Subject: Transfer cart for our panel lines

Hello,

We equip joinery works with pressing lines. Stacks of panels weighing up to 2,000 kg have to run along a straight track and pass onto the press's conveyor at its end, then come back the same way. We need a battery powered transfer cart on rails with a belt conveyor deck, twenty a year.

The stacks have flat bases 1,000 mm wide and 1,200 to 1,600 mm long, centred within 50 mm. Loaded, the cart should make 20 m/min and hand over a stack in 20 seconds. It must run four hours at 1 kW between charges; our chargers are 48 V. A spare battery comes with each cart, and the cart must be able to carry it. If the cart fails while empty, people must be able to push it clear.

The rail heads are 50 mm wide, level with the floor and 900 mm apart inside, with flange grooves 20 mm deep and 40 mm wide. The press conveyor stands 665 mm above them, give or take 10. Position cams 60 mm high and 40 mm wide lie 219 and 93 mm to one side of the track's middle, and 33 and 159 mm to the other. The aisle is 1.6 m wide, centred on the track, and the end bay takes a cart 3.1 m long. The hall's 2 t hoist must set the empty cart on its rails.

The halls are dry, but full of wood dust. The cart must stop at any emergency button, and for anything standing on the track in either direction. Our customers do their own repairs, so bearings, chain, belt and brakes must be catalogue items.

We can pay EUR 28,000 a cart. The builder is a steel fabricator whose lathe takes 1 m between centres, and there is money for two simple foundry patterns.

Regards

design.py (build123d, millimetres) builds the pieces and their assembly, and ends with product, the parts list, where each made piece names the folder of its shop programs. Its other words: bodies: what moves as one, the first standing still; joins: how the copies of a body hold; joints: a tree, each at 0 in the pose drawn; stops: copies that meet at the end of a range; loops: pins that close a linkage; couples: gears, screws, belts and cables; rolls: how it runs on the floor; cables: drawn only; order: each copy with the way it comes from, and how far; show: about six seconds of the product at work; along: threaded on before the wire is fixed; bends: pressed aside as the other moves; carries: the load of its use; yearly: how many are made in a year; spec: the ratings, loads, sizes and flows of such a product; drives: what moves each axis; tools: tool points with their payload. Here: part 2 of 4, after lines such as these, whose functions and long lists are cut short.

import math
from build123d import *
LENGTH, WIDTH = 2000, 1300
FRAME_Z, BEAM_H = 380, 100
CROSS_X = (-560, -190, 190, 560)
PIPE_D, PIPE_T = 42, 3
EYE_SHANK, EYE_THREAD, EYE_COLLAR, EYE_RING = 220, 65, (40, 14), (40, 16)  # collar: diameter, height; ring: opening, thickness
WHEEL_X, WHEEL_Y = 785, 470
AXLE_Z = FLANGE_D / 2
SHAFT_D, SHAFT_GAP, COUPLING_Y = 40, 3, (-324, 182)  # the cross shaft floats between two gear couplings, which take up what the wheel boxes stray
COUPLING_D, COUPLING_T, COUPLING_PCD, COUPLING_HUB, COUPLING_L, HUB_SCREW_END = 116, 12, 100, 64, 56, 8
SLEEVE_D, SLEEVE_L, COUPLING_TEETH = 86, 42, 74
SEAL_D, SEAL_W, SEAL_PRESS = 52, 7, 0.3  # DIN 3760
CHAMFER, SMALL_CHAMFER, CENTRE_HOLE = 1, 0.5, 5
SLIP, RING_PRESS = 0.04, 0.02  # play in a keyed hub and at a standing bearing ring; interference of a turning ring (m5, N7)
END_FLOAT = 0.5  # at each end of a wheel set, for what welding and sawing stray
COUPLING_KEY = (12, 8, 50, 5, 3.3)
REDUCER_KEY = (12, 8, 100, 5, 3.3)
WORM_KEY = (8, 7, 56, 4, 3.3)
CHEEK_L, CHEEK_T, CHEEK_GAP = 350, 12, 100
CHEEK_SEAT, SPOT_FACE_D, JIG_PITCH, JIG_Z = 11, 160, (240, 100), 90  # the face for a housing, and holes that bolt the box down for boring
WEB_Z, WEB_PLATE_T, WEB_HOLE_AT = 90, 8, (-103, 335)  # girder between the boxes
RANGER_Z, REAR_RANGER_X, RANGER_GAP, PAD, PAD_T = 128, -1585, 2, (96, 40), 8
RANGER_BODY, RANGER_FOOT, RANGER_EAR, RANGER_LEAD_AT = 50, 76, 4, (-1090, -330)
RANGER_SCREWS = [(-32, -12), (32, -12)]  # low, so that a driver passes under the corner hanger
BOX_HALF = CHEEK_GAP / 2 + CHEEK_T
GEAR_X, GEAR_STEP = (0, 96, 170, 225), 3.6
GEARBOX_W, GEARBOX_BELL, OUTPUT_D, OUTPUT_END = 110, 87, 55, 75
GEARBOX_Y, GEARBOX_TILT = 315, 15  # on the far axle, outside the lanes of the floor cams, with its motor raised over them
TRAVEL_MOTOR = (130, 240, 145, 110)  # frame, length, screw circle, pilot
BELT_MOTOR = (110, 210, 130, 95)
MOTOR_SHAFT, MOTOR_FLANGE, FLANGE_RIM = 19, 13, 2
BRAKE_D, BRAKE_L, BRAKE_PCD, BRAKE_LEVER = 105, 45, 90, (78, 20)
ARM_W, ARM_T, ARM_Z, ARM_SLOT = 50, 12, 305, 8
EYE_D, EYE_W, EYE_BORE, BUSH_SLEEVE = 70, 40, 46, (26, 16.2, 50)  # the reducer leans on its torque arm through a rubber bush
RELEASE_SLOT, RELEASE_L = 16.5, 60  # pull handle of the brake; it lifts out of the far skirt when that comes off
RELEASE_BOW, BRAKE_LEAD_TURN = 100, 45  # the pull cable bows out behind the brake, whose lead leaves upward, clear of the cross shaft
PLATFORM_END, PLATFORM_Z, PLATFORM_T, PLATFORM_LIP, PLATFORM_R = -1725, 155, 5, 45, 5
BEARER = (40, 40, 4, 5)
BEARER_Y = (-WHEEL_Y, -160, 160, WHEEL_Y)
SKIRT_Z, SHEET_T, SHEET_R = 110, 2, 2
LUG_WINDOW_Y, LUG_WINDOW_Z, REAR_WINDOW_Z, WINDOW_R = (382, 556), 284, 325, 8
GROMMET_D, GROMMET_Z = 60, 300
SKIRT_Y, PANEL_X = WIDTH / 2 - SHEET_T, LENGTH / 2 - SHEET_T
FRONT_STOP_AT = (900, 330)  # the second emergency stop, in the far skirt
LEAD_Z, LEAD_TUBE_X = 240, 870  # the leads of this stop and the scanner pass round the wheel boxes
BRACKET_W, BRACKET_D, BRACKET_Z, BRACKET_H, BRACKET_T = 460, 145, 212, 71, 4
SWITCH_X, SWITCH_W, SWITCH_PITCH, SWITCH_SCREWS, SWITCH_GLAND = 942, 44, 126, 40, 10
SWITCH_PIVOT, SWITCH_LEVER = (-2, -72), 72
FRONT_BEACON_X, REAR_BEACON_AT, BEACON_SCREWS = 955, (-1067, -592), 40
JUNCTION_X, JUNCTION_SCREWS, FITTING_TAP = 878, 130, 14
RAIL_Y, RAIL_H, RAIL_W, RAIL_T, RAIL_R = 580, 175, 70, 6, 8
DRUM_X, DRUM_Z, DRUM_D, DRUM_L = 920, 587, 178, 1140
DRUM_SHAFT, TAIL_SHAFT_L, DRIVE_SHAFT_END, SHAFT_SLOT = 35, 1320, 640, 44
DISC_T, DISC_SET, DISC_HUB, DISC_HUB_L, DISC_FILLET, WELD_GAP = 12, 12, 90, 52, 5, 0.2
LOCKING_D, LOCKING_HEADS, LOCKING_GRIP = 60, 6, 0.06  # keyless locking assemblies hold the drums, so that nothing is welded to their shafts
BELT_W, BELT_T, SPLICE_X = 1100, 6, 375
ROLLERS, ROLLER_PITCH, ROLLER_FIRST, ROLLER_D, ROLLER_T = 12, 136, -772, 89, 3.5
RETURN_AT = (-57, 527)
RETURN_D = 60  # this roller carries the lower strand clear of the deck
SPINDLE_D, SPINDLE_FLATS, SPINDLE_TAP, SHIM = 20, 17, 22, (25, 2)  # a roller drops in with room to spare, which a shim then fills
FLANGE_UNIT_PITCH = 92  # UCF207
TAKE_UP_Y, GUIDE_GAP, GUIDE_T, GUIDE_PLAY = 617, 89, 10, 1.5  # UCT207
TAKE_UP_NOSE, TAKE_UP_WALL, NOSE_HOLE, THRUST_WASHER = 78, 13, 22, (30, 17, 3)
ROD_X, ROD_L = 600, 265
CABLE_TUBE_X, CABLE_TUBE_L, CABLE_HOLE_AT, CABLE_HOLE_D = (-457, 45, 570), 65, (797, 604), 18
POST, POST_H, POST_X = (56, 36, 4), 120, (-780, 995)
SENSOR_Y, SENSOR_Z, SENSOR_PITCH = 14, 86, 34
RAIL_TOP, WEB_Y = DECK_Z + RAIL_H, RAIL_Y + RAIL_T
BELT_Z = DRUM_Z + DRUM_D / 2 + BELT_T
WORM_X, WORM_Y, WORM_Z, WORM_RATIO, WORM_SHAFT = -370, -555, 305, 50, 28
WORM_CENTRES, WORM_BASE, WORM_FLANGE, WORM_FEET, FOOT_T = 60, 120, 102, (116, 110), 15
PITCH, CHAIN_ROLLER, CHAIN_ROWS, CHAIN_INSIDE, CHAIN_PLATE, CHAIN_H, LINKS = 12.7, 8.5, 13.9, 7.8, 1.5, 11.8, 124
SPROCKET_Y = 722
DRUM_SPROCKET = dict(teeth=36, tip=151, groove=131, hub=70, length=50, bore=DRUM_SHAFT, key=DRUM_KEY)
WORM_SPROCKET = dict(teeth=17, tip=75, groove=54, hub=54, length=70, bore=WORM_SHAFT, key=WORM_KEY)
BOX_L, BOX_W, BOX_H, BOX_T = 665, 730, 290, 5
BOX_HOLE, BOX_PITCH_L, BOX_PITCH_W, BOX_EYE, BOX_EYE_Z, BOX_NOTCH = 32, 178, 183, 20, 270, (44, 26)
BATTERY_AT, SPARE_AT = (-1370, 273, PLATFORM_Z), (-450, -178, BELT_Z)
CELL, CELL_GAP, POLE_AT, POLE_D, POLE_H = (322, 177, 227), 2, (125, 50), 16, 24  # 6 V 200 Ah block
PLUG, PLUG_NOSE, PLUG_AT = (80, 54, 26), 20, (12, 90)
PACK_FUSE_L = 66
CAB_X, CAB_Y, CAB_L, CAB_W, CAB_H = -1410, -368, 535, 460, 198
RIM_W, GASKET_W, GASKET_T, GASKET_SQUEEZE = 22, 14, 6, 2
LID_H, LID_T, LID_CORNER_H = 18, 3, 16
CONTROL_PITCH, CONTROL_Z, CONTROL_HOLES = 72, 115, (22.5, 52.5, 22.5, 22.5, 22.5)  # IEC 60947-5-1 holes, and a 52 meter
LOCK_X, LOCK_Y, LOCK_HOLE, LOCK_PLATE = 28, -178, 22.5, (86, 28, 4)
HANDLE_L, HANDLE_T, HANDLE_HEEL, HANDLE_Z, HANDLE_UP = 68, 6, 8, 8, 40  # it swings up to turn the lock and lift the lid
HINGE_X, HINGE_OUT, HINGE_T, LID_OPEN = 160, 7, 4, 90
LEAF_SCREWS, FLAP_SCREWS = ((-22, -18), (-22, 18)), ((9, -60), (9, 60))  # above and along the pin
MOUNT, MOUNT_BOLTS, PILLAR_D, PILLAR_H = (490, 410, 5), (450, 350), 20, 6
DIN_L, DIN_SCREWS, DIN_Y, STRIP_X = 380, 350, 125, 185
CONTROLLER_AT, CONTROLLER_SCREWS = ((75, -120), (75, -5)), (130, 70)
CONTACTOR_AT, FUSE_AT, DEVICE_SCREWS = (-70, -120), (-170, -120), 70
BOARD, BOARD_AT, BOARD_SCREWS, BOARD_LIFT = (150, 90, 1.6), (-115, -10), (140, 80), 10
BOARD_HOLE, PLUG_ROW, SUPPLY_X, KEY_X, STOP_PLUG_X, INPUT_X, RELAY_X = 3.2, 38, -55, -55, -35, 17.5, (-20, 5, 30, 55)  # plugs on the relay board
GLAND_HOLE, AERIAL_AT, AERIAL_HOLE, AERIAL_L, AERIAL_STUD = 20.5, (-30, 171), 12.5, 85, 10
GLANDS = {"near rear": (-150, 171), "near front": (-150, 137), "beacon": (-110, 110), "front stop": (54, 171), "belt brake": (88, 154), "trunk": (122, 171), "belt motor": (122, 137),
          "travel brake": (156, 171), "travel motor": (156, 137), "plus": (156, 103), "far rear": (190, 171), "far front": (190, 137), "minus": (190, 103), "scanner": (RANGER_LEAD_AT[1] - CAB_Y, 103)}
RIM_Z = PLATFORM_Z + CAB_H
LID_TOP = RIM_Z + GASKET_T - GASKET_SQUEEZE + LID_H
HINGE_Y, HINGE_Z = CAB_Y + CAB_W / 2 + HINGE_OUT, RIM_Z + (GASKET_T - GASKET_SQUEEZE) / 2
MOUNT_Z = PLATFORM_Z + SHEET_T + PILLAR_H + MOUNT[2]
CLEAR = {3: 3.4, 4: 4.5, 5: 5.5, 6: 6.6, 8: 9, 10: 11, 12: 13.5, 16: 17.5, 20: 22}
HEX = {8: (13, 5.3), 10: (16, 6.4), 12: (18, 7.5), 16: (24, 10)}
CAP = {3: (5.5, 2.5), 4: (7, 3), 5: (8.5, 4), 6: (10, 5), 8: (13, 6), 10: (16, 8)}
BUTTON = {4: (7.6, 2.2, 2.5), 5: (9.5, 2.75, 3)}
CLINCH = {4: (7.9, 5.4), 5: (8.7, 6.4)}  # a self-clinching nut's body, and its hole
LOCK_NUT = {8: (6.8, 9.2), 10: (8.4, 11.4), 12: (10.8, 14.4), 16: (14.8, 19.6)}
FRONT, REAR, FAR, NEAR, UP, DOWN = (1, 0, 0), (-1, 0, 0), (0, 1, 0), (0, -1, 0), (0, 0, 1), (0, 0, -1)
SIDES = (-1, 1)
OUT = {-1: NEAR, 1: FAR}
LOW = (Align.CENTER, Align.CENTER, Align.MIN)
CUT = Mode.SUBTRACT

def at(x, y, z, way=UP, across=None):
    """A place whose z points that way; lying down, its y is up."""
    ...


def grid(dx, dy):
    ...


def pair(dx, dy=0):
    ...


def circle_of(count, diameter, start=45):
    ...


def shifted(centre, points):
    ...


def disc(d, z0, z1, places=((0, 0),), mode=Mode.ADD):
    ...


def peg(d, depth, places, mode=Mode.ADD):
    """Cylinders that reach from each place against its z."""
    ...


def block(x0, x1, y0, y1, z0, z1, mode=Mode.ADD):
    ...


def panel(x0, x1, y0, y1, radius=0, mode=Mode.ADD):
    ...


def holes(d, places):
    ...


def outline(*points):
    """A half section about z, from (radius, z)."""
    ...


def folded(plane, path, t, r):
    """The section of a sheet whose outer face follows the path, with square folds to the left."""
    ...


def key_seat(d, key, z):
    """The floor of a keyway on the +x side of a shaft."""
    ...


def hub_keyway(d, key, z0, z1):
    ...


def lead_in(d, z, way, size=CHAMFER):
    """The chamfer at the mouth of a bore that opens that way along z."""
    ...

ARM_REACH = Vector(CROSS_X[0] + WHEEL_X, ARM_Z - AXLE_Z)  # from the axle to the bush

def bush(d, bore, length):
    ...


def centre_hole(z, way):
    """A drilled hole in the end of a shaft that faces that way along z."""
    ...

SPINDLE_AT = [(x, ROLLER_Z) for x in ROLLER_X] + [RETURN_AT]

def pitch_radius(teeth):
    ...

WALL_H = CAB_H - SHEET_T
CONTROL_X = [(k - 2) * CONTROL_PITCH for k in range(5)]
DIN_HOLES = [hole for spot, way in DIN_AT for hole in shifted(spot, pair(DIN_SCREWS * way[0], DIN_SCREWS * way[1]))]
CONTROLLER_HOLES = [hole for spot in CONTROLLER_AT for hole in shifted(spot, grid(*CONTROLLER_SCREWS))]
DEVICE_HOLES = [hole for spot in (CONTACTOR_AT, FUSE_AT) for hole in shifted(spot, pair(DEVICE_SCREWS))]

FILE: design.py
BOARD_HOLES = shifted(BOARD_AT, grid(*BOARD_SCREWS))
LEAF_HOLES = [((s * HINGE_X + along, CAB_W / 2, HINGE_Z + up - PLATFORM_Z), FAR) for s in SIDES for up, along in LEAF_SCREWS]
FLAP_HOLES = [((s * HINGE_X + along, -CAB_W / 2, LID_TOP - HINGE_Z - up), NEAR) for s in SIDES for up, along in FLAP_SCREWS]


def make_cabinet_shell():
    path = [(-CAB_W / 2, WALL_H), (-CAB_W / 2, 0), (CAB_W / 2, 0), (CAB_W / 2, WALL_H)]
    with BuildPart() as p:
        extrude(folded(Plane.YZ, path, SHEET_T, SHEET_R), CAB_L / 2, both=True)
        disc(CLEAR[8], 0, SHEET_T, grid(*MOUNT_BOLTS), CUT)
        for x, d in zip(CONTROL_X, CONTROL_HOLES):
            peg(d, SHEET_T, [at(x, -CAB_W / 2, CONTROL_Z, NEAR)], CUT)
        peg(CLINCH[4][1], SHEET_T, [at(*spot, way) for spot, way in LEAF_HOLES], CUT)
    return p.part


def cabinet_wall(glands):
    with BuildPart() as p:
        with BuildSketch() as s:
            panel(SHEET_T - CAB_W / 2, CAB_W / 2 - SHEET_T, SHEET_T, WALL_H)
            fillet(s.vertices().group_by(Axis.Y)[0], SHEET_R)
            if glands:
                holes(GLAND_HOLE, glands)
                holes(AERIAL_HOLE, [AERIAL_AT])
        extrude(amount=SHEET_T)
    return p.part


def make_cabinet_wall():
    return cabinet_wall([])


def make_gland_wall():
    return cabinet_wall(list(GLANDS.values()))


def rim_frame(width, t):
    with BuildPart() as p:
        with BuildSketch():
            Rectangle(CAB_L, CAB_W)
            RectangleRounded(CAB_L - 2 * width, CAB_W - 2 * width, WINDOW_R, mode=CUT)
        extrude(amount=t)
    return p.part


def make_cabinet_rim():
    return rim_frame(RIM_W, SHEET_T)


def make_lid_gasket():
    return rim_frame(GASKET_W, GASKET_T)


LID_BEND = 2 * LID_T


def make_lid():
    with BuildPart() as p:
        for plane, span, length in ((Plane.YZ, CAB_W, CAB_L), (Plane.XZ, CAB_L, CAB_W)):
            extrude(folded(plane, [(-span / 2, LID_H), (-span / 2, 0), (span / 2, 0), (span / 2, LID_H)], LID_T, LID_T), length / 2 - LID_BEND, both=True)
        disc(LOCK_HOLE, 0, LID_T, [(LOCK_X, -LOCK_Y)], CUT)
        peg(CLINCH[4][1], LID_T, [at(*spot, way) for spot, way in FLAP_HOLES], CUT)
    return p.part


def make_lid_corner():
    """Shuts the notch between two flanges, so that the lid meets its gasket all round."""
    with BuildPart() as p:
        Box(LID_BEND, LID_BEND, LID_CORNER_H, align=LOW)
    return p.part


def make_mounting_plate():
    with BuildPart() as p:
        with BuildSketch():
            RectangleRounded(*MOUNT[:2], WINDOW_R)
            holes(CLEAR[8], grid(*MOUNT_BOLTS))
            holes(5, DIN_HOLES + CONTROLLER_HOLES + DEVICE_HOLES)
            holes(3, BOARD_HOLES)
        extrude(amount=MOUNT[2])
    return p.part


PILLAR = (PILLAR_D, CLEAR[8], PILLAR_H)


def make_plate_pillar():
    return bush(*PILLAR)


def make_relay_board():
    with BuildPart() as p:
        with BuildSketch():
            Rectangle(*BOARD[:2])
            holes(BOARD_HOLE, grid(*BOARD_SCREWS))
        extrude(amount=BOARD[2])
    return p.part


# Bought: standard parts

def hexagon(flats, z0, z1, mode=Mode.ADD):
    with BuildSketch(Plane.XY.offset(z0)) as s:
        RegularPolygon(flats / 2, 6, major_radius=False)
    extrude(s.sketch, z1 - z0, mode=mode)


def make_bolt(d, length):
    with BuildPart() as p:
        disc(d, -length, 0)
        hexagon(HEX[d][0], 0, HEX[d][1])
    return p.part


def make_cap_screw(d, length):
    with BuildPart() as p:
        disc(d, -length, 0)
        disc(CAP[d][0], 0, d)
        hexagon(CAP[d][1], d / 2, d, CUT)
    return p.part


def make_button_screw(d, length):
    head, height, key = BUTTON[d]
    with BuildPart() as p:
        revolve(outline((0, -length), (d / 2, -length), (d / 2, 0), (head / 2, 0), (head * 0.45, height * 0.4), (key * 0.65, height), (0, height)), Axis.Z)
        hexagon(key, height / 3, height, CUT)
    return p.part


def make_set_screw(length):
    with BuildPart() as p:
        disc(8, -length, 0)
        hexagon(4, -3, 0, CUT)
    return p.part


def make_nut(d, flats, height):
    with BuildPart() as p:
        hexagon(flats, 0, height)
        disc(d, 0, height, mode=CUT)
    return p.part


def make_lock_nut(d):
    body, height = LOCK_NUT[d]
    with BuildPart() as p:
        hexagon(HEX[d][0], 0, body)
        disc(0.87 * HEX[d][0], body, height)
        disc(d, 0, height, mode=CUT)
    return p.part


def make_clinch_nut(d):
    body, shank = CLINCH[d]
    with BuildPart() as p:
        disc(body, 0, 2)
        disc(shank, -0.9, 0)
        disc(d, -0.9, 2, mode=CUT)
    return p.part


def make_rod():
    with BuildPart() as p:
        disc(16, -ROD_L, 0)
    return p.part


def make_eye_bolt():
    """Its ring swivels on the tightened bolt, into the line of the sling; drawn as one piece."""
    (collar, height), (opening, thick) = EYE_COLLAR, EYE_RING
    with BuildPart() as p:
        with Locations(at(0, 0, height + opening / 2 + thick / 4, FAR)):
            Torus((opening + thick) / 2, thick / 2)
        disc(collar, 0, height)
        disc(20, -EYE_SHANK, 0)
    return p.part


def make_key(d, key):
    with BuildPart() as p:
        extrude(key_seat(d, key, 0), key[1])
    return p.part


def make_bearing_rings(bore, d, width):
    """The row of balls is a band on the inner ring, which runs in the groove of the outer ring."""
    inner, pitch, ball, gap = bore + 0.32 * (d - bore), (bore + d) / 2, 0.3 * (d - bore), 0.2
    with BuildPart() as turning:
        disc(inner, 0, width)
        disc(pitch + ball, (width - ball) / 2, (width + ball) / 2)
        disc(bore, 0, width, mode=CUT)
    with BuildPart() as standing:
        disc(d, 0, width)
        disc(inner + gap, 0, width, mode=CUT)
        disc(pitch + ball + gap, (width - ball - gap) / 2, (width + ball + gap) / 2, mode=CUT)
    return turning.part, standing.part


def make_seal(bore):
    """A steel cup in a rubber skin 0.7 thick, which takes the squeeze; drawn as one piece of rubber."""
    with BuildPart() as p:
        disc(SEAL_D + SEAL_PRESS, 0, SEAL_W)
        disc(SEAL_D - 6, 0, SEAL_W - 2, mode=CUT)
        if bore:
            disc(bore, 0, SEAL_W, mode=CUT)
    return p.part


COUPLING_HOLES = circle_of(6, COUPLING_PCD, 30)
HUB_SCREW_Z = COUPLING_L - HUB_SCREW_END


def keyed_bore(key, z0, z1, screw_z):
    """The bore of a hub on the driven axle, with a set screw opposite its key."""
    disc(SHAFT_D, z0, z1, mode=CUT)
    hub_keyway(SHAFT_D, key, z0, z1)
    peg(8, COUPLING_HUB / 2, [at(-COUPLING_HUB / 2, 0, screw_z, REAR)], CUT)


def make_coupling_flange():
    with BuildPart() as p:
        disc(COUPLING_D, -COUPLING_T, 0)
        disc(COUPLING_HUB, -COUPLING_L, 0)
        keyed_bore(COUPLING_KEY, -COUPLING_L, 0, -HUB_SCREW_Z)
        lead_in(SHAFT_D, -COUPLING_L, -1)
        disc(6, -COUPLING_T, 0, COUPLING_HOLES, CUT)
    return p.part


def make_coupling():
    """The hub whose crowned teeth rock and slide in the sleeve; they are drawn as their pitch cylinder."""
    with BuildPart() as p:
        disc(COUPLING_HUB, 0, COUPLING_L)
        disc(COUPLING_TEETH, 10, 24)
        keyed_bore(COUPLING_KEY, 0, COUPLING_L, HUB_SCREW_Z)
        lead_in(SHAFT_D, COUPLING_L, 1)
    return p.part


def make_coupling_sleeve():
    with BuildPart() as p:
        disc(COUPLING_D, 0, COUPLING_T)
        disc(SLEEVE_D, 0, SLEEVE_L)
        disc(COUPLING_TEETH, 0, SLEEVE_L - 6, mode=CUT)
        disc(COUPLING_HUB + 1, 0, SLEEVE_L, mode=CUT)
        disc(CLEAR[6], 0, COUPLING_T, COUPLING_HOLES, CUT)
    return p.part


def make_tube_plug():
    """Its ribs are drawn as the tube has pressed them."""
    w, _, wall, corner = BEARER
    inside_w = w - 2 * wall
    with BuildPart() as p:
        for size, radius, z0, z1 in ((w, corner, -3, 0), (inside_w - 2, 1, 0, 12), (inside_w + 0.08, 1.04, 3, 4), (inside_w + 0.08, 1.04, 8, 9)):
            with BuildSketch(Plane.XY.offset(z0)):
                RectangleRounded(size, size, radius)
            extrude(amount=z1 - z0)
        with BuildSketch():
            Rectangle(inside_w - 6, inside_w - 6)
        extrude(amount=12, mode=CUT)
    return p.part


def cable_bush(flange, hole, length):
    """Keeps cables off a cut edge; its rib is drawn as the hole has pressed it."""
    with BuildPart() as p:
        disc(flange, -2, 0)
        disc(hole - 0.6, 0, length)
        disc(hole + 0.08, length - 4, length - 3)
        disc(hole - 3, -2, length, mode=CUT)
    return p.part


def make_conduit_bush():
    return cable_bush(PIPE_D, PIPE_D - 2 * PIPE_T, 10)


def make_rail_bush():
    return cable_bush(CABLE_HOLE_D + 3, CABLE_HOLE_D, RAIL_T)


# Bought: drum bearings, rollers, belt and chain

INSERT_D, INSERT_Z, INSERT_SCREW_Z, FLANGE_UNIT_Z, FLANGE_UNIT_T = 48, (-17, 26), 20, 19, 15


def insert_room():
    disc(INSERT_D + 0.2, -30, 30, mode=CUT)
    disc(60.2, -6.1, 6.1, mode=CUT)
    disc(72, 10, 30, mode=CUT)


def make_insert():
    with BuildPart() as p:
        disc(INSERT_D, *INSERT_Z)
        disc(60, -6, 6)
        disc(DRUM_SHAFT, *INSERT_Z, mode=CUT)
        peg(8, INSERT_D / 2, [at(INSERT_D / 2, 0, INSERT_SCREW_Z, FRONT)], CUT)
    return p.part


def make_flange_unit():
    with BuildPart() as p:
        with BuildSketch(Plane.XY.offset(-FLANGE_UNIT_Z)):
            RectangleRounded(117, 117, 12)
            holes(14, grid(FLANGE_UNIT_PITCH, FLANGE_UNIT_PITCH))
        extrude(amount=FLANGE_UNIT_T)
        revolve(outline((0, -4), (49, -4), (46, 10), (42, 14), (0, 14)), Axis.Z)
        insert_room()
        peg(8, 14, [at(38, 0, 4, FRONT) * Pos(0, 0, 20)])  # grease nipple
    return p.part


def make_take_up_unit():
    with BuildPart() as p:
        revolve(outline((0, -15), (44, -15), (51, -10), (51, 10), (44, 15), (0, 15)), Axis.Z)
        block(-32, 32, -51, 51, -15, 15)
        with BuildSketch():
            panel(-TAKE_UP_NOSE, -30, -32, 32, 8)
            panel(TAKE_UP_WALL - TAKE_UP_NOSE, -49, -18.5, 18.5, mode=CUT)
        extrude(amount=15, both=True)
        for s in SIDES:
            block(-60, 60, s * GUIDE_GAP / 2, s * 60, -6, 6, CUT)
        block(TAKE_UP_WALL - TAKE_UP_NOSE, -49, -18.5, 18.5, -15, 15, CUT)
        peg(NOSE_HOLE, TAKE_UP_WALL, [at(-TAKE_UP_NOSE, 0, 0, REAR)], CUT)
        insert_room()
        disc(72, -30, -10, mode=CUT)
        peg(8, 14, [Rot(0, 0, -30) * at(60, 0, 0, FRONT)])  # grease nipple
    return p.part


def make_locking_ring():
    """Its screws have drawn its cones into hub and shaft."""
    with BuildPart() as p:
        disc(LOCKING_D + LOCKING_GRIP, -DISC_HUB_L, -LOCKING_HEADS)
        disc(CAP[6][0], -LOCKING_HEADS, 0, circle_of(8, (LOCKING_D + DRUM_SHAFT) / 2))
        disc(DRUM_SHAFT - SLIP - LOCKING_GRIP, -DISC_HUB_L, 0, mode=CUT)
    return p.part


SPINDLE_END = RAIL_Y - SHIM[1] / 2


def make_roller_tube(d):
    """The tube, with a pressed bearing housing and a labyrinth cap in each end."""
    r, end, hole = d / 2, DRUM_L / 2, SPINDLE_D / 2 + 0.05
    half = [(r, end - 2), (r - 2, end), (r - 5, end), (r - 7, end - 4), (r - 14, end - 4), (r - 16, end), (hole, end), (hole, end - 22), (r - ROLLER_T, end - 22)]
    with BuildPart() as p:
        revolve(outline(*half, *[(x, -z) for x, z in reversed(half)]), Axis.Z)
    return p.part


def make_roller_spindle():
    clip = DRUM_L / 2 + 0.1
    with BuildPart() as p:
        disc(SPINDLE_D, -SPINDLE_END, SPINDLE_END)
        for e in SIDES:
            disc(SPINDLE_D + 6, e * clip, e * (clip + 1.2))  # circlip
            disc(10, e * SPINDLE_END, e * (SPINDLE_END - SPINDLE_TAP), mode=CUT)
            for s in SIDES:
                block(s * SPINDLE_FLATS / 2, s * SPINDLE_D, -SPINDLE_D, SPINDLE_D, e * (clip + 2), e * SPINDLE_END, CUT)
    return p.part


def make_spindle_shim():
    with BuildPart() as p:
        with BuildSketch():
            RectangleRounded(SHIM[0], SHIM[0], 2)
            SlotCenterPoint((0, -SHIM[0] / 2), (0, 0), CLEAR[10], mode=CUT)
        extrude(amount=SHIM[1])
    return p.part


def belt_loop(out):
    """The belt's outline so far outside its inner face: round both drums, and over the return roller."""
    drum, roller, centre, crest = DRUM_D / 2 + out, RETURN_D / 2 + BELT_T - out, Vector(RETURN_AT[0], RETURN_AT[1] - DRUM_Z), []
    with BuildSketch() as s:
        with BuildLine():
            Line((-DRUM_X, drum), (DRUM_X, drum))
            for e in SIDES:
                axis = Vector(e * DRUM_X, 0)
                span = centre - axis
                normal = span.normalized().rotate(Axis.Z, e * math.degrees(math.acos((drum + roller) / span.length)))
                crest.append(centre - normal * roller)
                ThreePointArc(axis + (0, drum), axis + (e * drum, 0), axis + normal * drum)
                Line(axis + normal * drum, crest[-1])
            ThreePointArc(crest[0], centre + (0, roller), crest[1])
        make_face()
    return s.sketch


def make_belt():
    top = BELT_Z - DRUM_Z
    with BuildPart() as p:
        extrude(belt_loop(BELT_T), BELT_W / 2, both=True)
        extrude(belt_loop(0), BELT_W / 2, both=True, mode=CUT)
        block(SPLICE_X - 2, SPLICE_X + 2, top - 0.5, top, -BELT_W / 2, BELT_W / 2, CUT)  # seam of the splice
    return p.part


def chain_pins():
    """The pins as x and z of the cart, and the angle of a seated roller on each sprocket."""
    wheels = [(Vector(-DRUM_X, DRUM_Z), DRUM_SPROCKET["teeth"]), (Vector(WORM_X, WORM_Z), WORM_SPROCKET["teeth"])]
    span = wheels[1][0] - wheels[0][0]
    line, lean = math.atan2(span.Y, span.X), math.acos((pitch_radius(wheels[0][1]) - pitch_radius(wheels[1][1])) / span.length)
    arcs = [(line + lean, 2 * math.pi - 2 * lean), (line - lean, 2 * lean)]
    wraps = [sweep_ * teeth / (2 * math.pi) for (_, teeth), (_, sweep_) in zip(wheels, arcs)]
    strand, pins, phases = (LINKS - sum(wraps)) / 2, [], {}

    def on(k, angle):
        return wheels[k][0] + Vector(math.cos(angle), math.sin(angle)) * pitch_radius(wheels[k][1])

    for n in range(LINKS):
        k = int(n >= wraps[0] + strand)
        along = n - k * (wraps[0] + strand)
        if along <= wraps[k]:
            angle = arcs[k][0] + along * 2 * math.pi / wheels[k][1]
            phases.setdefault(k, math.degrees(angle))
            pins.append(on(k, angle))
        else:
            start, end = on(k, sum(arcs[k])), on(1 - k, arcs[1 - k][0])
            pins.append(start + (end - start) * ((along - wraps[k]) / strand))
    return pins, phases


def make_chain():
    pins = chain_pins()[0]
    links = [Location((a + b) / 2, math.degrees(math.atan2((b - a).Y, (b - a).X))) for a, b in zip(pins, pins[1:] + pins[:1])]
    middle, outside = (CHAIN_ROWS - CHAIN_INSIDE) / 2, (CHAIN_ROWS + CHAIN_INSIDE) / 2
    with BuildPart() as p:
        with BuildSketch():
            with Locations(*pins):
                Circle(CHAIN_ROLLER / 2)
        extrude(amount=outside + CHAIN_PLATE, both=True)
        for row, z, t in ((0, -middle, 2 * middle), (1, outside, CHAIN_PLATE), (1, -outside - CHAIN_PLATE, CHAIN_PLATE)):
            with BuildSketch(Plane.XY.offset(z)):
                with Locations(*links[row::2]):
                    SlotCenterToCenter(PITCH, CHAIN_H - 1)
            extrude(amount=t)
        for z in (outside + CHAIN_PLATE, -outside - 2 * CHAIN_PLATE):
            with BuildSketch(Plane.XY.offset(z)):
                with Locations(*links[::2]):
                    SlotCenterToCenter(PITCH, CHAIN_H)
            extrude(amount=CHAIN_PLATE)
    return p.part


# Bought: motors, brakes and reducers, with their gears as pitch cylinders

def motor_socket(z):
    """The keyed bore for a motor's shaft, open at z."""
    disc(MOTOR_SHAFT, z - 40, z, mode=CUT)
    block(0, 12.3, -3, 3, z - 40, z, CUT)


def motor_flange(d):
    RectangleRounded(d + FLANGE_RIM, d + FLANGE_RIM, 8)


def make_motor(d, length, pcd, pilot):
    with BuildPart() as p:
        with BuildSketch():
            motor_flange(d)
            holes(CLEAR[8], circle_of(4, pcd))
        extrude(amount=MOTOR_FLANGE)
        disc(d, MOTOR_FLANGE, length)
        disc(pilot, -3, 0)
        block(-30, 30, d / 2 - 10, d / 2 + 28, length - 75, length - 15)  # terminal box
        peg(20, d + 12, [at(d / 2 + 6, 0, length - 42, FRONT)])  # brush caps
        disc(d - 36, 25, length - 25, mode=CUT)
        disc(25.2, -3, length, mode=CUT)
        disc(5, length - 14, length, circle_of(3, BRAKE_PCD, 30), CUT)
    return p.part


def make_rotor(d, length):
    with BuildPart() as p:
        disc(MOTOR_SHAFT, -40, -3)
        block(0, 12, -3, 3, -38, -6)
        disc(25, -3, length)
        disc(d - 38, 25.2, length - 60)
        disc(42, length - 60, length - 25.2)  # commutator
        block(-7, 7, -7, 7, length, length + 12)
    return p.part


def make_brake():
    with BuildPart() as p:
        disc(BRAKE_D, 0, BRAKE_L)
        disc(74, 0, 13, mode=CUT)
        disc(30, 0, BRAKE_L - 4, mode=CUT)
        disc(CLEAR[5], 0, BRAKE_L, circle_of(3, BRAKE_PCD, 30), CUT)
        block(-6, 6, 45, BRAKE_LEVER[0] + 7, BRAKE_LEVER[1] - 6, BRAKE_LEVER[1])  # release lever
        block(-8, 8, 45, BRAKE_LEVER[0] + 8, BRAKE_L - 4, BRAKE_L)  # stop for the sheath of its cable
        disc(3, BRAKE_L - 4, BRAKE_L, [(0, BRAKE_LEVER[0])], CUT)
    return p.part


def make_release_guide():
    with BuildPart() as p:
        disc(16, -RELEASE_L, 0)
        hexagon(22, 0, 6)
        disc(8, 20 - RELEASE_L, 6, mode=CUT)
    return p.part


def make_release_handle():
    with BuildPart() as p:
        disc(8, 20 - RELEASE_L, 6)
        disc(14, 6, 38)
        peg(16, 80, [at(40, 0, 38, FRONT)])
    return p.part


def make_brake_disc():
    with BuildPart() as p:
        disc(72, 0.3, 12.7)
        block(-7, 7, -7, 7, 0, 13, CUT)
    return p.part


def gearbox_side(inset):
    with BuildSketch() as s:
        big, small = 88 - inset, 68 - inset
        sin = (big - small) / GEAR_X[3]
        cos = math.sqrt(1 - sin * sin)
        with BuildLine():
            for x, r, way in ((0, big, -1), (GEAR_X[3], small, 1)):
                ThreePointArc((x + r * sin, r * cos), (x + way * r, 0), (x + r * sin, -r * cos))
            for k in SIDES:
                Line((big * sin, k * big * cos), (GEAR_X[3] + small * sin, k * small * cos))
        make_face()
    return s.sketch


GEARBOX_MOTOR_HOLES = shifted((GEAR_X[3], 0), circle_of(4, TRAVEL_MOTOR[2]))
EYE_AT = tuple(ARM_REACH.rotate(Axis.Z, -GEARBOX_TILT))[:2]
PINION_R = [(b - a) / (1 + GEAR_STEP) for a, b in zip(GEAR_X, GEAR_X[1:])]
GEAR_FACES = ((-43, -3), (0, 22), (25, 41))


def make_gearbox():
    half, motor = GEARBOX_W / 2, [(GEAR_X[3], 0)]
    with BuildPart() as p:
        extrude(gearbox_side(0), half, both=True)
        with BuildSketch():
            SlotCenterPoint((Vector(EYE_AT) + motor[0]) / 2, EYE_AT, EYE_D)
        extrude(amount=EYE_W / 2, both=True)
        disc(90, half, GEARBOX_BELL, motor)
        with BuildSketch(Plane.XY.offset(GEARBOX_BELL - 16)):
            with Locations(*motor):
                motor_flange(TRAVEL_MOTOR[0])
        extrude(amount=16)
        disc(100, -half - 4, half + 4)
        peg(18, 12, [at(GEAR_X[3] + 74, 0, -35, FRONT)])  # oil level plug
        extrude(gearbox_side(8), half - 10, both=True, mode=CUT)
        disc(OUTPUT_D + 0.1, -half - 4, half + 4, mode=CUT)
        disc(20.1, 4 - half, half - 4, [(x, 0) for x in GEAR_X[1:3]], CUT)
        disc(35.1, 0, GEARBOX_BELL, motor, CUT)
        disc(55.1, half + 1.9, half + 12.1, motor, CUT)
        disc(TRAVEL_MOTOR[3] + SLIP, GEARBOX_BELL - 4, GEARBOX_BELL, motor, CUT)
        disc(8, GEARBOX_BELL - 16, GEARBOX_BELL, GEARBOX_MOTOR_HOLES, CUT)
        disc(EYE_BORE, -half, half, [EYE_AT], CUT)
    return p.part


def make_gear(k):
    """Shaft k of the travel reducer, counted from its hollow output."""
    half = GEARBOX_W / 2
    with BuildPart() as p:
        d, z0, z1 = ((OUTPUT_D, -half - 8, OUTPUT_END), *[(20, 4.1 - half, half - 4.1)] * 2, (35, GEAR_FACES[2][1] + 1, GEARBOX_BELL - 4))[k]
        disc(d, z0, z1)
        if k < 3:
            disc(2 * PINION_R[k] * GEAR_STEP - 0.2, *GEAR_FACES[k])
        if k > 0:
            disc(2 * PINION_R[k - 1] - 0.2, GEAR_FACES[k - 1][0] - 1, GEAR_FACES[k - 1][1] + 1)
        if k == 0:
            disc(66, 10.1 - half, half - 10.1)
            disc(COUPLING_HUB, half + 5, z1)
            keyed_bore(REDUCER_KEY, z0, z1, z1 - HUB_SCREW_END)
        if k == 3:
            disc(55, half + 2, half + 12)
            motor_socket(GEARBOX_BELL)
    return p.part


WORM_MOTOR_HOLES = [(WORM_FLANGE, y - WORM_CENTRES, z) for y, z in circle_of(4, BELT_MOTOR[2])]


def make_worm_housing():
    low = -WORM_CENTRES
    with BuildPart() as p:
        revolve(outline((0, -62), (30, -62), (32, -50), (58, -46), (58, -40), (72, -38), (72, 38), (58, 40), (58, 46), (32, 50), (30, 70), (0, 70)), Axis.Z)
        block(-66, 66, FOOT_T - WORM_BASE, 0, -36, 36)
        block(-75, 75, -WORM_BASE, FOOT_T - WORM_BASE, -68, 68)
        peg(80, 168, [at(WORM_FLANGE - 16, low, 0, FRONT)])
        peg(62, 10, [at(-92, low, 0, REAR)])
        with BuildSketch(Plane(at(WORM_FLANGE - 16, low, 0, FRONT))):
            motor_flange(BELT_MOTOR[0])
        extrude(amount=16)
        for x in (-40, 32):  # ribs from the foot
            with BuildSketch(Plane.YZ.offset(x)):
                Polygon((FOOT_T - WORM_BASE, 36), (low, 36), (FOOT_T - WORM_BASE, 64), align=None)
            extrude(amount=8)
        disc(9, 40, 52, circle_of(4, 98))  # cover screws
        peg(16, 12, [at(80, 0, 22, FRONT)])  # oil level plug
        peg(14, 16, [Rot(0, 0, 40) * at(0, 84, 22, FAR)])  # breather
        disc(124, -28, 28, mode=CUT)
        disc(35.1, -52, 70, mode=CUT)
        peg(44, 120, [at(60, low, 0, FRONT)], CUT)
        peg(20.1, 80, [at(0, low, 0, FRONT)], CUT)
        peg(35.1, WORM_FLANGE, [at(WORM_FLANGE, low, 0, FRONT)], CUT)
        peg(BELT_MOTOR[3] + SLIP, 4, [at(WORM_FLANGE, low, 0, FRONT)], CUT)
        peg(8, 16, [at(*hole, FRONT) for hole in WORM_MOTOR_HOLES], CUT)
        peg(CLEAR[10], FOOT_T, [at(x, -WORM_BASE, z, NEAR) for x, z in grid(*WORM_FEET)], CUT)
    return p.part


def make_worm():
    with BuildPart() as p:
        disc(20, -79.9, 60)
        disc(22, -30, 30)
        disc(35, 56, WORM_FLANGE - 4)
        motor_socket(WORM_FLANGE)
    return p.part


def make_worm_wheel():
    end = SPROCKET_Y + WORM_Y
    with BuildPart() as p:
        disc(2 * WORM_CENTRES - 22.2, -12, 12)
        disc(50, -27.9, 27.9)
        disc(35, -51, end - WORM_SPROCKET["length"])
        disc(WORM_SHAFT - SLIP, 0, end)
        extrude(key_seat(WORM_SHAFT, WORM_KEY, end - WORM_SPROCKET["length"] / 2), WORM_KEY[1], mode=CUT)
        centre_hole(end, 1)
    return p.part


# Bought: battery, sensors and lamps

def make_cell():
    with BuildPart() as p:
        with BuildSketch():
            RectangleRounded(*CELL[:2], 8)
        extrude(amount=CELL[2])
        disc(POLE_D, CELL[2], CELL[2] + POLE_H, pair(2 * POLE_AT[0], 2 * POLE_AT[1]))
        block(-45, 45, -22, 22, CELL[2], CELL[2] + 5)  # valve cover
    return p.part


def make_pole_cap():
    with BuildPart() as p:
        with BuildSketch(Plane.XY.offset(-10)):
            SlotOverall(52, 32)
        extrude(amount=16)
        fillet(p.edges().group_by(Axis.Z)[-1], 6)
        disc(POLE_D - 0.5, -10, 0, mode=CUT)
    return p.part


def make_plug():
    with BuildPart() as p:
        with BuildSketch():
            RectangleRounded(*PLUG[:2], 3)
            holes(6, pair(28))
        extrude(amount=PLUG[2])
        block(PLUG[0] / 2 - PLUG_NOSE, PLUG[0] / 2, -PLUG[1] / 2, PLUG[1] / 2, PLUG[2] / 2, PLUG[2], CUT)
    return p.part


def make_pack_fuse():
    with BuildPart() as p:
        disc(26, 0, 12)
        block(-28, 24, -8, 8, 0, 12)
        block(-PACK_FUSE_L, -28, -13, 13, 0, 22)
        disc(POLE_D, 0, 12, mode=CUT)
        block(0, 24, -1, 1, 0, 12, CUT)
        peg(6, 28, [at(18, 14, 6, FAR)])  # pinch bolt
    return p.part


def make_edge_trim():  # under the leads in the notch
    half = BOX_NOTCH[0] / 2 - BOX_T - 1
    with BuildPart() as p:
        block(-half, half, -BOX_T / 2 - 2, BOX_T / 2 + 2, -7, 2)
        block(-half, half, 0.2 - BOX_T / 2, BOX_T / 2 - 0.2, -7, 0, CUT)
    return p.part


def make_sensor_foot():
    with BuildPart() as p:
        block(-9, 11, -25, 25, 0, 2)
        block(9, 11, -25, 25, 2, 8)
        block(9, 55, -25, 25, 8, 10)
        disc(CLEAR[4], 0, 2, pair(0, SENSOR_PITCH), CUT)
    return p.part


def make_sensor():
    with BuildPart() as p:
        with BuildSketch(Plane.XY.offset(10)):
            panel(12, 62, -25, 25, 2)
        extrude(amount=18)
        disc(7, 28, 30, shifted((37, 0), pair(40, 40)))  # heads of the screws that hold it on its foot
        block(12, 13, -16, 16, 14, 24, CUT)  # window over its lamps and adjuster
    return p.part


def make_sensor_lens():
    with BuildPart() as p:
        block(62, 64, -22, 22, 11, 27)
    return p.part


def make_obstacle_sensor():
    with BuildPart() as p:
        with BuildSketch():
            RectangleRounded(RANGER_FOOT, PAD[1], 3)
            holes(CLEAR[4], RANGER_SCREWS)
        extrude(amount=RANGER_EAR)
        block(-RANGER_BODY / 2, RANGER_BODY / 2, -24, PAD[1] / 2, 0, RANGER_BODY)
    return p.part

def make_scanner_lens():
    """It hangs under the scanner, and the beam sweeps round in it 73 above the floor, over the floor cams."""
    with BuildPart() as p:
        peg(RANGER_BODY - 4, 32, [at(0, -56, RANGER_BODY / 2, NEAR)])
        fillet(p.edges().group_by(Axis.Y)[0], 4)
    return p.part


def make_limit_switch():
    with BuildPart() as p:
        block(-30, 30, -SWITCH_W / 2, SWITCH_W / 2, -92, 0)
        block(-20, 18, -SWITCH_W / 2, SWITCH_W / 2, -122, -92)  # operating head
        disc(12, 0, SWITCH_GLAND)
        for x in (-22, 10):
            block(x, x + 8, -SWITCH_W / 2, 3 - SWITCH_W / 2, -92, -14, CUT)
        disc(5, -12, 0, pair(SWITCH_SCREWS), CUT)
    return p.part


def make_switch_cover():
    with BuildPart() as p:
        block(30, 36, -SWITCH_W / 2, SWITCH_W / 2, -92, -4)
        chamfer(p.edges().group_by(Axis.X)[-1], 2)
    return p.part


def make_switch_lever():
    x, z = SWITCH_PIVOT
    with BuildPart() as p:
        with BuildSketch(Plane.XZ.offset(SWITCH_W / 2)):
            SlotCenterPoint((x, z - SWITCH_LEVER / 2), (x, z), 14)
            SlotCenterPoint((x, z - SWITCH_LEVER / 2 + 5), (x, z - 10), 5, mode=CUT)  # the lever's length is set in this
        extrude(amount=4)
        peg(9, 4, [at(x, -SWITCH_W / 2 - 8, z, NEAR)])  # clamp screw
        peg(22, 8, [at(x, -SWITCH_W / 2 - 12, z - SWITCH_LEVER, NEAR)])
    return p.part


def make_beacon_base(d, base, height):
    with BuildPart() as p:
        disc(d, 0, base)
        chamfer(p.edges().group_by(Axis.Z)[0], 2)
        disc(5, 0, FITTING_TAP, pair(BEACON_SCREWS), CUT)
    return p.part


def make_beacon_dome(d, base, height):
    with BuildPart() as p:
        revolve(outline((0, base), (d / 2 + 1, base), (d / 2 + 1, base + 14), (d / 2 - 2, base + 14), (d / 2 - 4, height), (0, height)), Axis.Z)
        fillet(p.edges().group_by(Axis.Z)[-1], d / 3)
        disc(6, base + 16, height, circle_of(16, d - 3), CUT)  # flutes
    return p.part


JUNCTION_PORTS = [(k - 3) * 22 for k in range(7)]


def make_junction_box():
    with BuildPart() as p:
        with BuildSketch():
            RectangleRounded(40, 165, 5)
        extrude(amount=28)
        disc(12, 28, 40, [(0, y) for y in JUNCTION_PORTS])
        disc(5, 0, FITTING_TAP, pair(0, JUNCTION_SCREWS), CUT)
    return p.part


def make_grommet(t):
    r = GROMMET_D / 2
    with BuildPart() as p:
        revolve(outline((r - 4, -3), (r + 3, -3), (r + 3, 0), (r, 0), (r, t), (r + 3, t), (r + 3, t + 3), (r - 4, t + 3)), Axis.Z)
    return p.part


# Bought: cabinet fittings and switchgear

CONTROL_L = 42


def make_key_switch():
    with BuildPart() as p:
        disc(22, -CONTROL_L, 0)
        revolve(outline((0, 0), (15, 0), (15, 12), (11, 14), (11, 22), (0, 22)), Axis.Z)
        block(-1, 1, -11, 11, 22, 46)  # key
        block(-1, 1, -48, -8, 36, 44)  # spare key
    return p.part


def make_meter():
    with BuildPart() as p:
        disc(52, -CONTROL_L, 0)
        revolve(outline((0, 0), (29, 0), (29, 4), (27, 7), (23, 7), (22, 3), (0, 3)), Axis.Z)
        block(-15, 15, -6, 6, 2, 3, CUT)
    return p.part


def make_stop_switch():
    with BuildPart() as p:
        disc(22, -CONTROL_L, 18)
        disc(30, 0, 12)
    return p.part


def make_stop_button():
    with BuildPart() as p:
        disc(40, 18, 32)
        fillet(p.edges().group_by(Axis.Z)[-1], 7)
    return p.part


def make_selector():
    with BuildPart() as p:
        disc(22, -CONTROL_L, 0)
        disc(30, 0, 12)
    return p.part


def make_selector_knob():
    with BuildPart() as p:
        disc(23, 12, 15)
        block(-3, 3, -12, 12, 15, 26)
    return p.part


BARREL_D, BARREL_BORE, BARREL_Z = 24, 18, (8, 18)  # the pendant's plug screws onto M24 x 1


def make_pendant_socket():
    with BuildPart() as p:
        disc(22, -CONTROL_L, 0)
        block(-16, 16, -16, 16, 0, 3)
        disc(5, 3, 4.5, grid(25, 25))  # screw heads
        disc(BARREL_D, 3, BARREL_Z[1])
        disc(BARREL_BORE, *BARREL_Z, mode=CUT)
        block(-1.5, 1.5, 7, 10, *BARREL_Z)  # key of the plug
    return p.part


def make_bridging_plug():
    """It closes both stop channels while no pendant is plugged in. Its coupling nut turns on its body; drawn as one piece."""
    floor, mouth = BARREL_Z
    with BuildPart() as p:
        disc(BARREL_D + 4, floor, mouth + 4)
        chamfer(p.edges().group_by(Axis.Z)[-1], CHAMFER)
        disc(BARREL_D, floor, mouth, mode=CUT)
        disc(BARREL_BORE - 0.2, floor + END_FLOAT, mouth)
        block(-1.7, 1.7, 6.8, 10, floor, mouth, CUT)
    return p.part


def make_gland():
    with BuildPart() as p:
        disc(20, -10, 0)
        hexagon(24, 0, 5)
        revolve(outline((0, 5), (12, 5), (12, 17), (9, 23), (0, 23)), Axis.Z)
        disc(13, -10, 23, mode=CUT)
    return p.part


def make_aerial():
    with BuildPart() as p:
        disc(12, -AERIAL_STUD, 0)
        hexagon(19, 0, 6)
        revolve(outline((0, 6), (8, 6), (8, 24), (5, AERIAL_L), (0, AERIAL_L)), Axis.Z)
    return p.part


def hinge_screws(spots):
    return [at(HINGE_T - HINGE_OUT, up, along, FRONT) for up, along in spots]


def hinge_nuts(spots, sheet):
    return [at(-HINGE_OUT - sheet, up, along, REAR) for up, along in spots]


def make_hinge_leaf():
    with BuildPart() as p:
        disc(12, -30, -0.2)
        disc(6, -0.2, 28)
        block(-HINGE_OUT, HINGE_T - HINGE_OUT, -32, -7, -30, 30)
        block(-HINGE_OUT, 0, -8, -3, -30, -0.2)
        peg(CLEAR[4], HINGE_T, hinge_screws(LEAF_SCREWS), CUT)
    return p.part


def make_hinge_flap():
    with BuildPart() as p:
        disc(12, 0, 30)
        block(-HINGE_OUT, HINGE_T - HINGE_OUT, 3, 15, -66, 66)
        block(-HINGE_OUT, HINGE_T - HINGE_OUT, 3, 6, -31, 0, CUT)
        block(0, 16, -3, 3, 0, 30)  # stop finger, which keeps the lid off the battery leads
        peg(CLEAR[4], HINGE_T, hinge_screws(FLAP_SCREWS), CUT)
        disc(6.1, 0, 28.2, mode=CUT)
    return p.part


CAM_Z = RIM_Z - SHEET_T - LID_TOP


def make_lock():
    with BuildPart() as p:
        with BuildSketch():
            with Locations((-LOCK_X, 0)):
                RectangleRounded(*LOCK_PLATE[:2], 4)
        extrude(amount=LOCK_PLATE[2])
        disc(22, -16, 0)
        disc(14.1, -16, 0, mode=CUT)
        disc(18.1, 0, LOCK_PLATE[2], mode=CUT)
        block(5 - HANDLE_L, -14, -9, 9, 1, LOCK_PLATE[2], CUT)  # room for a fingertip
    return p.part


def make_lock_barrel():
    """The handle lies on a step in its fork, and the handle's heel stops on the fork's floor."""
    up, top = math.radians(HANDLE_UP), HANDLE_Z + 4
    with BuildPart() as p:
        disc(18, 0, top)
        block(-9, 9, -4, 4, HANDLE_Z - HANDLE_T / 2, top, CUT)
        block(-3, 9, -4, 4, HANDLE_Z - HANDLE_HEEL * math.sin(up) - HANDLE_T / 2 * math.cos(up), top, CUT)
        peg(4, 8, [at(0, 4, HANDLE_Z, FAR)])
        disc(14, CAM_Z, 0)
        block(-4, 4, -4, 4, CAM_Z - 3, CAM_Z)
        disc(5, CAM_Z - 3, CAM_Z + 11, mode=CUT)
    return p.part


def make_lock_handle():
    half = HANDLE_T / 2
    with BuildPart() as p:
        block(-HANDLE_L, HANDLE_HEEL, -3.9, 3.9, -half, half)
        with BuildSketch(Plane.XY.offset(-half)):
            panel(-HANDLE_L, -13, -8, 8, 3)
        extrude(amount=HANDLE_T)
        peg(HANDLE_T + 3, 10, [at(4.5 - HANDLE_L, 5, half, FAR)])  # the end that a finger hooks
        disc(14, half, half + 1.5, [(-22, 0)])
        block(-26, -18, -1, 1, 0, half + 1.5, CUT)  # keyhole
        peg(4.1, 8, [at(0, 4, 0, FAR)], CUT)
    return p.part


def make_lock_cam():
    with BuildPart() as p:
        with BuildSketch(Plane.XY.offset(CAM_Z - 3)):
            panel(-12, 12, -42, 12, 4)
            Rectangle(8, 8, mode=CUT)
        extrude(amount=3)
        for s in SIDES:  # ramps that draw the lid onto its gasket
            split(bisect_by=Plane((s * 4.5, 0, CAM_Z), z_dir=(-s, 0, -3)))
    return p.part


DIN_H = 7.5


def make_din_rail():  # EN 60715 TS35
    half = [(13.5, 0), (13.5, DIN_H - 1), (17.5, DIN_H - 1), (17.5, DIN_H), (12.5, DIN_H), (12.5, 1)]
    with BuildPart() as p:
        with BuildSketch(Plane.YZ):
            Polygon(*half, *[(-y, z) for y, z in reversed(half)], align=None)
        extrude(amount=DIN_L / 2, both=True)
        disc(CLEAR[5], 0, 1, pair(DIN_SCREWS), CUT)
    return p.part


SHOULDER_Z = 50


def make_din_device(width, depth, height):
    """A module that clips over the rail; its terminals lie on the shoulders."""
    with BuildPart() as p:
        block(-width / 2, width / 2, -depth / 2, depth / 2, DIN_H, SHOULDER_Z)
        if height > SHOULDER_Z:
            block(-width / 2, width / 2, -22, 22, SHOULDER_Z, height)
        for s in SIDES:
            block(-width / 2, width / 2, s * 17.5, s * 19.5, 3, DIN_H)
            block(-width / 2, width / 2, s * 16.9, s * 17.5, 3, DIN_H - 1)
    return p.part


def make_controller():
    with BuildPart() as p:
        with BuildSketch():
            RectangleRounded(CONTROLLER_SCREWS[0] + 16, CONTROLLER_SCREWS[1] + 20, 5)
            holes(CLEAR[5], grid(*CONTROLLER_SCREWS))
        extrude(amount=5)
        block(-56, 56, -44, 44, 5, SHOULDER_Z - 8)
        disc(12, SHOULDER_Z - 8, SHOULDER_Z, shifted((-40, 0), pair(0, 56)))  # supply studs
        block(30, 50, -16, 16, SHOULDER_Z - 8, SHOULDER_Z)  # two-pole motor plug
        block(-12, 12, -8, 8, SHOULDER_Z - 8, SHOULDER_Z)  # signal plug
    return p.part


def make_stud_device(width, height):
    """A contactor or fuse holder, with two studs on top."""
    with BuildPart() as p:
        with BuildSketch():
            RectangleRounded(DEVICE_SCREWS + 16, width, 4)
            holes(CLEAR[5], pair(DEVICE_SCREWS))
        extrude(amount=5)
        block(-27, 27, -width / 2, width / 2, 5, height - 10)
        disc(12, height - 10, height, pair(34))
    return p.part


def make_standoff():
    with BuildPart() as p:
        hexagon(5.5, 0, BOARD_LIFT)
        disc(3, -5, 0)
        disc(3, 2, BOARD_LIFT, mode=CUT)
    return p.part


# Where the groups stand

BEAM_Z = FRAME_Z + BEAM_H / 2
WHEELS = [(e, s) for e in SIDES for s in SIDES]  # rear near, rear far, front near, front far
HUBS = [at(e * WHEEL_X, s * WHEEL_Y, AXLE_Z, OUT[s], UP) for e, s in WHEELS]
HOUSINGS = [at(e * WHEEL_X, s * (WHEEL_Y + k * (CHEEK_GAP / 2 + CHEEK_SEAT)), AXLE_Z, OUT[s * k]) for e, s in WHEELS for k in SIDES]  # inner, outer
GEARBOX = at(-WHEEL_X, GEARBOX_Y, AXLE_Z, NEAR) * Rot(0, 0, GEARBOX_TILT)
GEARBOX_OUTPUT, CROSS_SHAFT = (at(-WHEEL_X, y, AXLE_Z, NEAR, UP) for y in (GEARBOX_Y, sum(COUPLING_Y) / 2))  # keys up, set screws down
COUPLINGS = [at(-WHEEL_X, y, AXLE_Z, OUT[-s], UP) for y, s in zip(COUPLING_Y, SIDES)]
HUB_SCREWS = [place * Pos(0, 0, z) for place in COUPLINGS for z in (-HUB_SCREW_Z, SHAFT_GAP + HUB_SCREW_Z)] + [GEARBOX_OUTPUT * Pos(0, 0, OUTPUT_END - HUB_SCREW_END)]
TORQUE_BUSH = at(CROSS_X[0], GEARBOX_Y + BUSH_SLEEVE[2] / 2, ARM_Z, NEAR)  # on the torque arm's face
RELEASE = at(WEB_HOLE_AT[0], WIDTH / 2, WEB_HOLE_AT[1], FAR)
OUTER_FEET, INNER_FEET = (shifted((0, s * WORM_FEET[1] / 2), pair(WORM_FEET[0])) for s in SIDES)
WORM_BOX = at(WORM_X, WORM_Y, WORM_Z, NEAR)
MOTORS = [GEARBOX * Pos(GEAR_X[3], 0, GEARBOX_BELL), at(WORM_X + WORM_FLANGE, WORM_Y, WORM_Z - WORM_CENTRES, FRONT)]
BRAKES = [place * Pos(0, 0, size[1]) for place, size in zip(MOTORS, (TRAVEL_MOTOR, BELT_MOTOR))]
# Two cable tubes under the frame keep the brake's pull cable and the front stop's lead above the floor cams
SHEATH_TUBE = at(CROSS_X[1] - CABLE_TUBE_L / 2, BRAKES[0].position.Y - BRAKE_L - RELEASE_BOW, FRAME_Z - PIPE_D / 2, FRONT)
LEAD_TUBE = at(LEAD_TUBE_X, WHEEL_Y - BOX_HALF - PIPE_D / 2, LEAD_Z, FRONT)
PHASE = chain_pins()[1]
DRIVE_DRUM = at(-DRUM_X, 0, DRUM_Z, NEAR) * Rot(0, 0, PHASE[0])
WORM_OUTPUT = WORM_BOX * Rot(0, 0, PHASE[1])
SPROCKETS = [DRIVE_DRUM * Pos(0, 0, SPROCKET_Y), WORM_OUTPUT * Pos(0, 0, SPROCKET_Y + WORM_Y)]
INSERTS = [at(-DRUM_X, s * (WEB_Y + FLANGE_UNIT_Z), DRUM_Z, OUT[s], REAR) for s in SIDES] + [at(DRUM_X, s * TAKE_UP_Y, DRUM_Z, OUT[s], FRONT) for s in SIDES]
DRUM_ENDS = [at(e * DRUM_X, s * DRUM_L / 2, DRUM_Z, OUT[s]) for e, s in WHEELS]
SPINDLES = [at(x, -SHIM[1] / 2, z, FAR) for x, z in SPINDLE_AT]
NOSE_X = DRUM_X - TAKE_UP_NOSE
SENSOR_FEET = [(POST_X[0], -1, FRONT), (POST_X[1], -1, FRONT), (POST_X[0] - POST[1], 1, REAR), (POST_X[1], 1, FRONT)]
SENSORS = [at(x, s * (WIDTH / 2 - SENSOR_Y), RAIL_TOP + SENSOR_Z, way, OUT[-s]) for x, s, way in SENSOR_FEET]
RANGERS = [at(PANEL_X - RANGER_GAP - RANGER_BODY, -WHEEL_Y - BOX_HALF - PAD[0] / 2, RANGER_Z, FRONT),  # right behind the front panel
           at(REAR_RANGER_X, BEARER_Y[0] + BEARER[0] / 2 + PAD_T, RANGER_Z, FAR)]  # on a bearer
CONTROLS = [at(CAB_X + x, CAB_Y - CAB_W / 2, PLATFORM_Z + CONTROL_Z, NEAR) for x in CONTROL_X]
STOPS = [CONTROLS[2], at(FRONT_STOP_AT[0], WIDTH / 2, FRONT_STOP_AT[1], FAR)]
GLAND_PLACES = {name: at(CAB_X + CAB_L / 2, CAB_Y + y, PLATFORM_Z + z, FRONT) for name, (y, z) in GLANDS.items()}
HINGES = [at(CAB_X + s * HINGE_X, HINGE_Y, HINGE_Z, FRONT) for s in SIDES]
AERIAL = at(CAB_X + CAB_L / 2, CAB_Y + AERIAL_AT[0], PLATFORM_Z + AERIAL_AT[1], FRONT)
LOCK = at(CAB_X + LOCK_X, CAB_Y + LOCK_Y, LID_TOP)
SHELF_TOP = BRACKET_Z + BRACKET_T
PACKS = [Pos(BATTERY_AT), Pos(SPARE_AT)]  # the pack in use, and the spare that rides on the belt
# Cells in the order of their series string: out along one row and back along the other
CELLS = [Pos(row * (CELL[0] + CELL_GAP) / 2, -row * (k - 1.5) * (CELL[1] + CELL_GAP), BOX_T) * Rot(0, 0, 180 * ((k + (row > 0)) % 2)) for row in SIDES for k in range(4)]
POLES = [[cell * Pos(s * POLE_AT[0], s * POLE_AT[1], CELL[2] + POLE_H) for cell in CELLS] for s in (1, -1)]  # plus, minus
PACK_PLUG = PACKS[0] * Pos(*PLUG_AT, BOX_T + CELL[2])
CART_PLUG = PACK_PLUG * Pos(PLUG[0] - PLUG_NOSE, 0, PLUG[2]) * Rot(0, 180, 0)
SPARE_PLUG = at(SPARE_AT[0] - BOX_L / 2, SPARE_AT[1] + 235, BELT_Z + 205, REAR, DOWN)


def inside(x, y, z=0, across=FRONT):
    """A place on the cabinet's mounting plate."""
    return at(CAB_X + x, CAB_Y + y, MOUNT_Z + z, UP, across)


def upright(x, y, z0, length, first, second):
    """An angle that stands with its heel at x, y and its legs these two ways."""
    up = Vector(first).cross(Vector(second)).Z > 0
    return at(x, y, z0 if up else z0 + length, UP if up else DOWN, first)


def box_walls(ways, half):
    return [at(*(Vector(way) * (half - BOX_T)), way) for way in ways]


def in_packs(places):
    return [pack * place for pack in PACKS for place in places]


# Cables

def route(d, *points, finish="black rubber", body="frame", ends_on=None, bend=3.6):
    """A cable along straight runs, with each corner rounded to so many diameters, or as widely as its runs allow."""
    points = [p.position if isinstance(p, Location) else Vector(p) for p in points]
    runs = [b - a for a, b in zip(points, points[1:])]
    ways = [run.normalized() for run in runs]
    need = [0, *(math.tan(math.radians(a.get_angle(b)) / 2) for a, b in zip(ways, ways[1:])), 0]
    room = [run.length / max(a + b, 0.01) for run, a, b in zip(runs, need, need[1:])]
    through = [(points[0], ways[0])]
    for k in range(1, len(runs)):
        back = need[k] * min(room[k - 1], room[k], bend * d)
        through += [(points[k] - ways[k - 1] * back, ways[k - 1]), (points[k] + ways[k] * back, ways[k])]
    through.append((points[-1], ways[-1]))
    through = [b for a, b in zip([None] + through, through) if a is None or (b[0] - a[0]).length > 1]
    carriers = [body] * (len(through) - 1) + [ends_on or body]
    return {"d": d, "finish": finish, "through": [[on, [round(v, 1) for v in p], [round(v, 3) for v in way]] for on, (p, way) in zip(carriers, through)]}


def above(point, z):
    point = point.position if isinstance(point, Location) else Vector(point)
    return Vector(point.X, point.Y, z)


def jumper(d, a, b, z, finish="black rubber"):
    """A wire that rises from one terminal to that height and drops into another."""
    return route(d, a, above(a, z), above(b, z), b, finish=finish)


def through_gland(name, terminal):
    """From a terminal in the cabinet out through its gland."""
    gland = GLAND_PLACES[name].position
    return [terminal, above(terminal, gland.Z), gland - Vector(32, 0, 0), gland + Vector(30, 0, 0)]


def from_control(k, terminal, z=None, dx=0, finish="blue plastic"):
    back = (CONTROLS[k] * Pos(dx, 0, -CONTROL_L)).position
    return route(4, back, back + Vector(0, 20, 0), *([above(back + Vector(0, 20, 0), z)] if z else []), above(terminal, z or back.Z), terminal, finish=finish)


def cell_links(origin, body):
    links = []
    for minus, plus in zip(POLES[1], POLES[0][1:]):
        a, b = (pole.position + Vector(origin) - Vector(0, 0, POLE_H - 7) for pole in (minus, plus))
        edge = (b - a).normalized() * POLE_D / 2
        links.append(route(10, a + edge, b - edge, body=body))
    return links
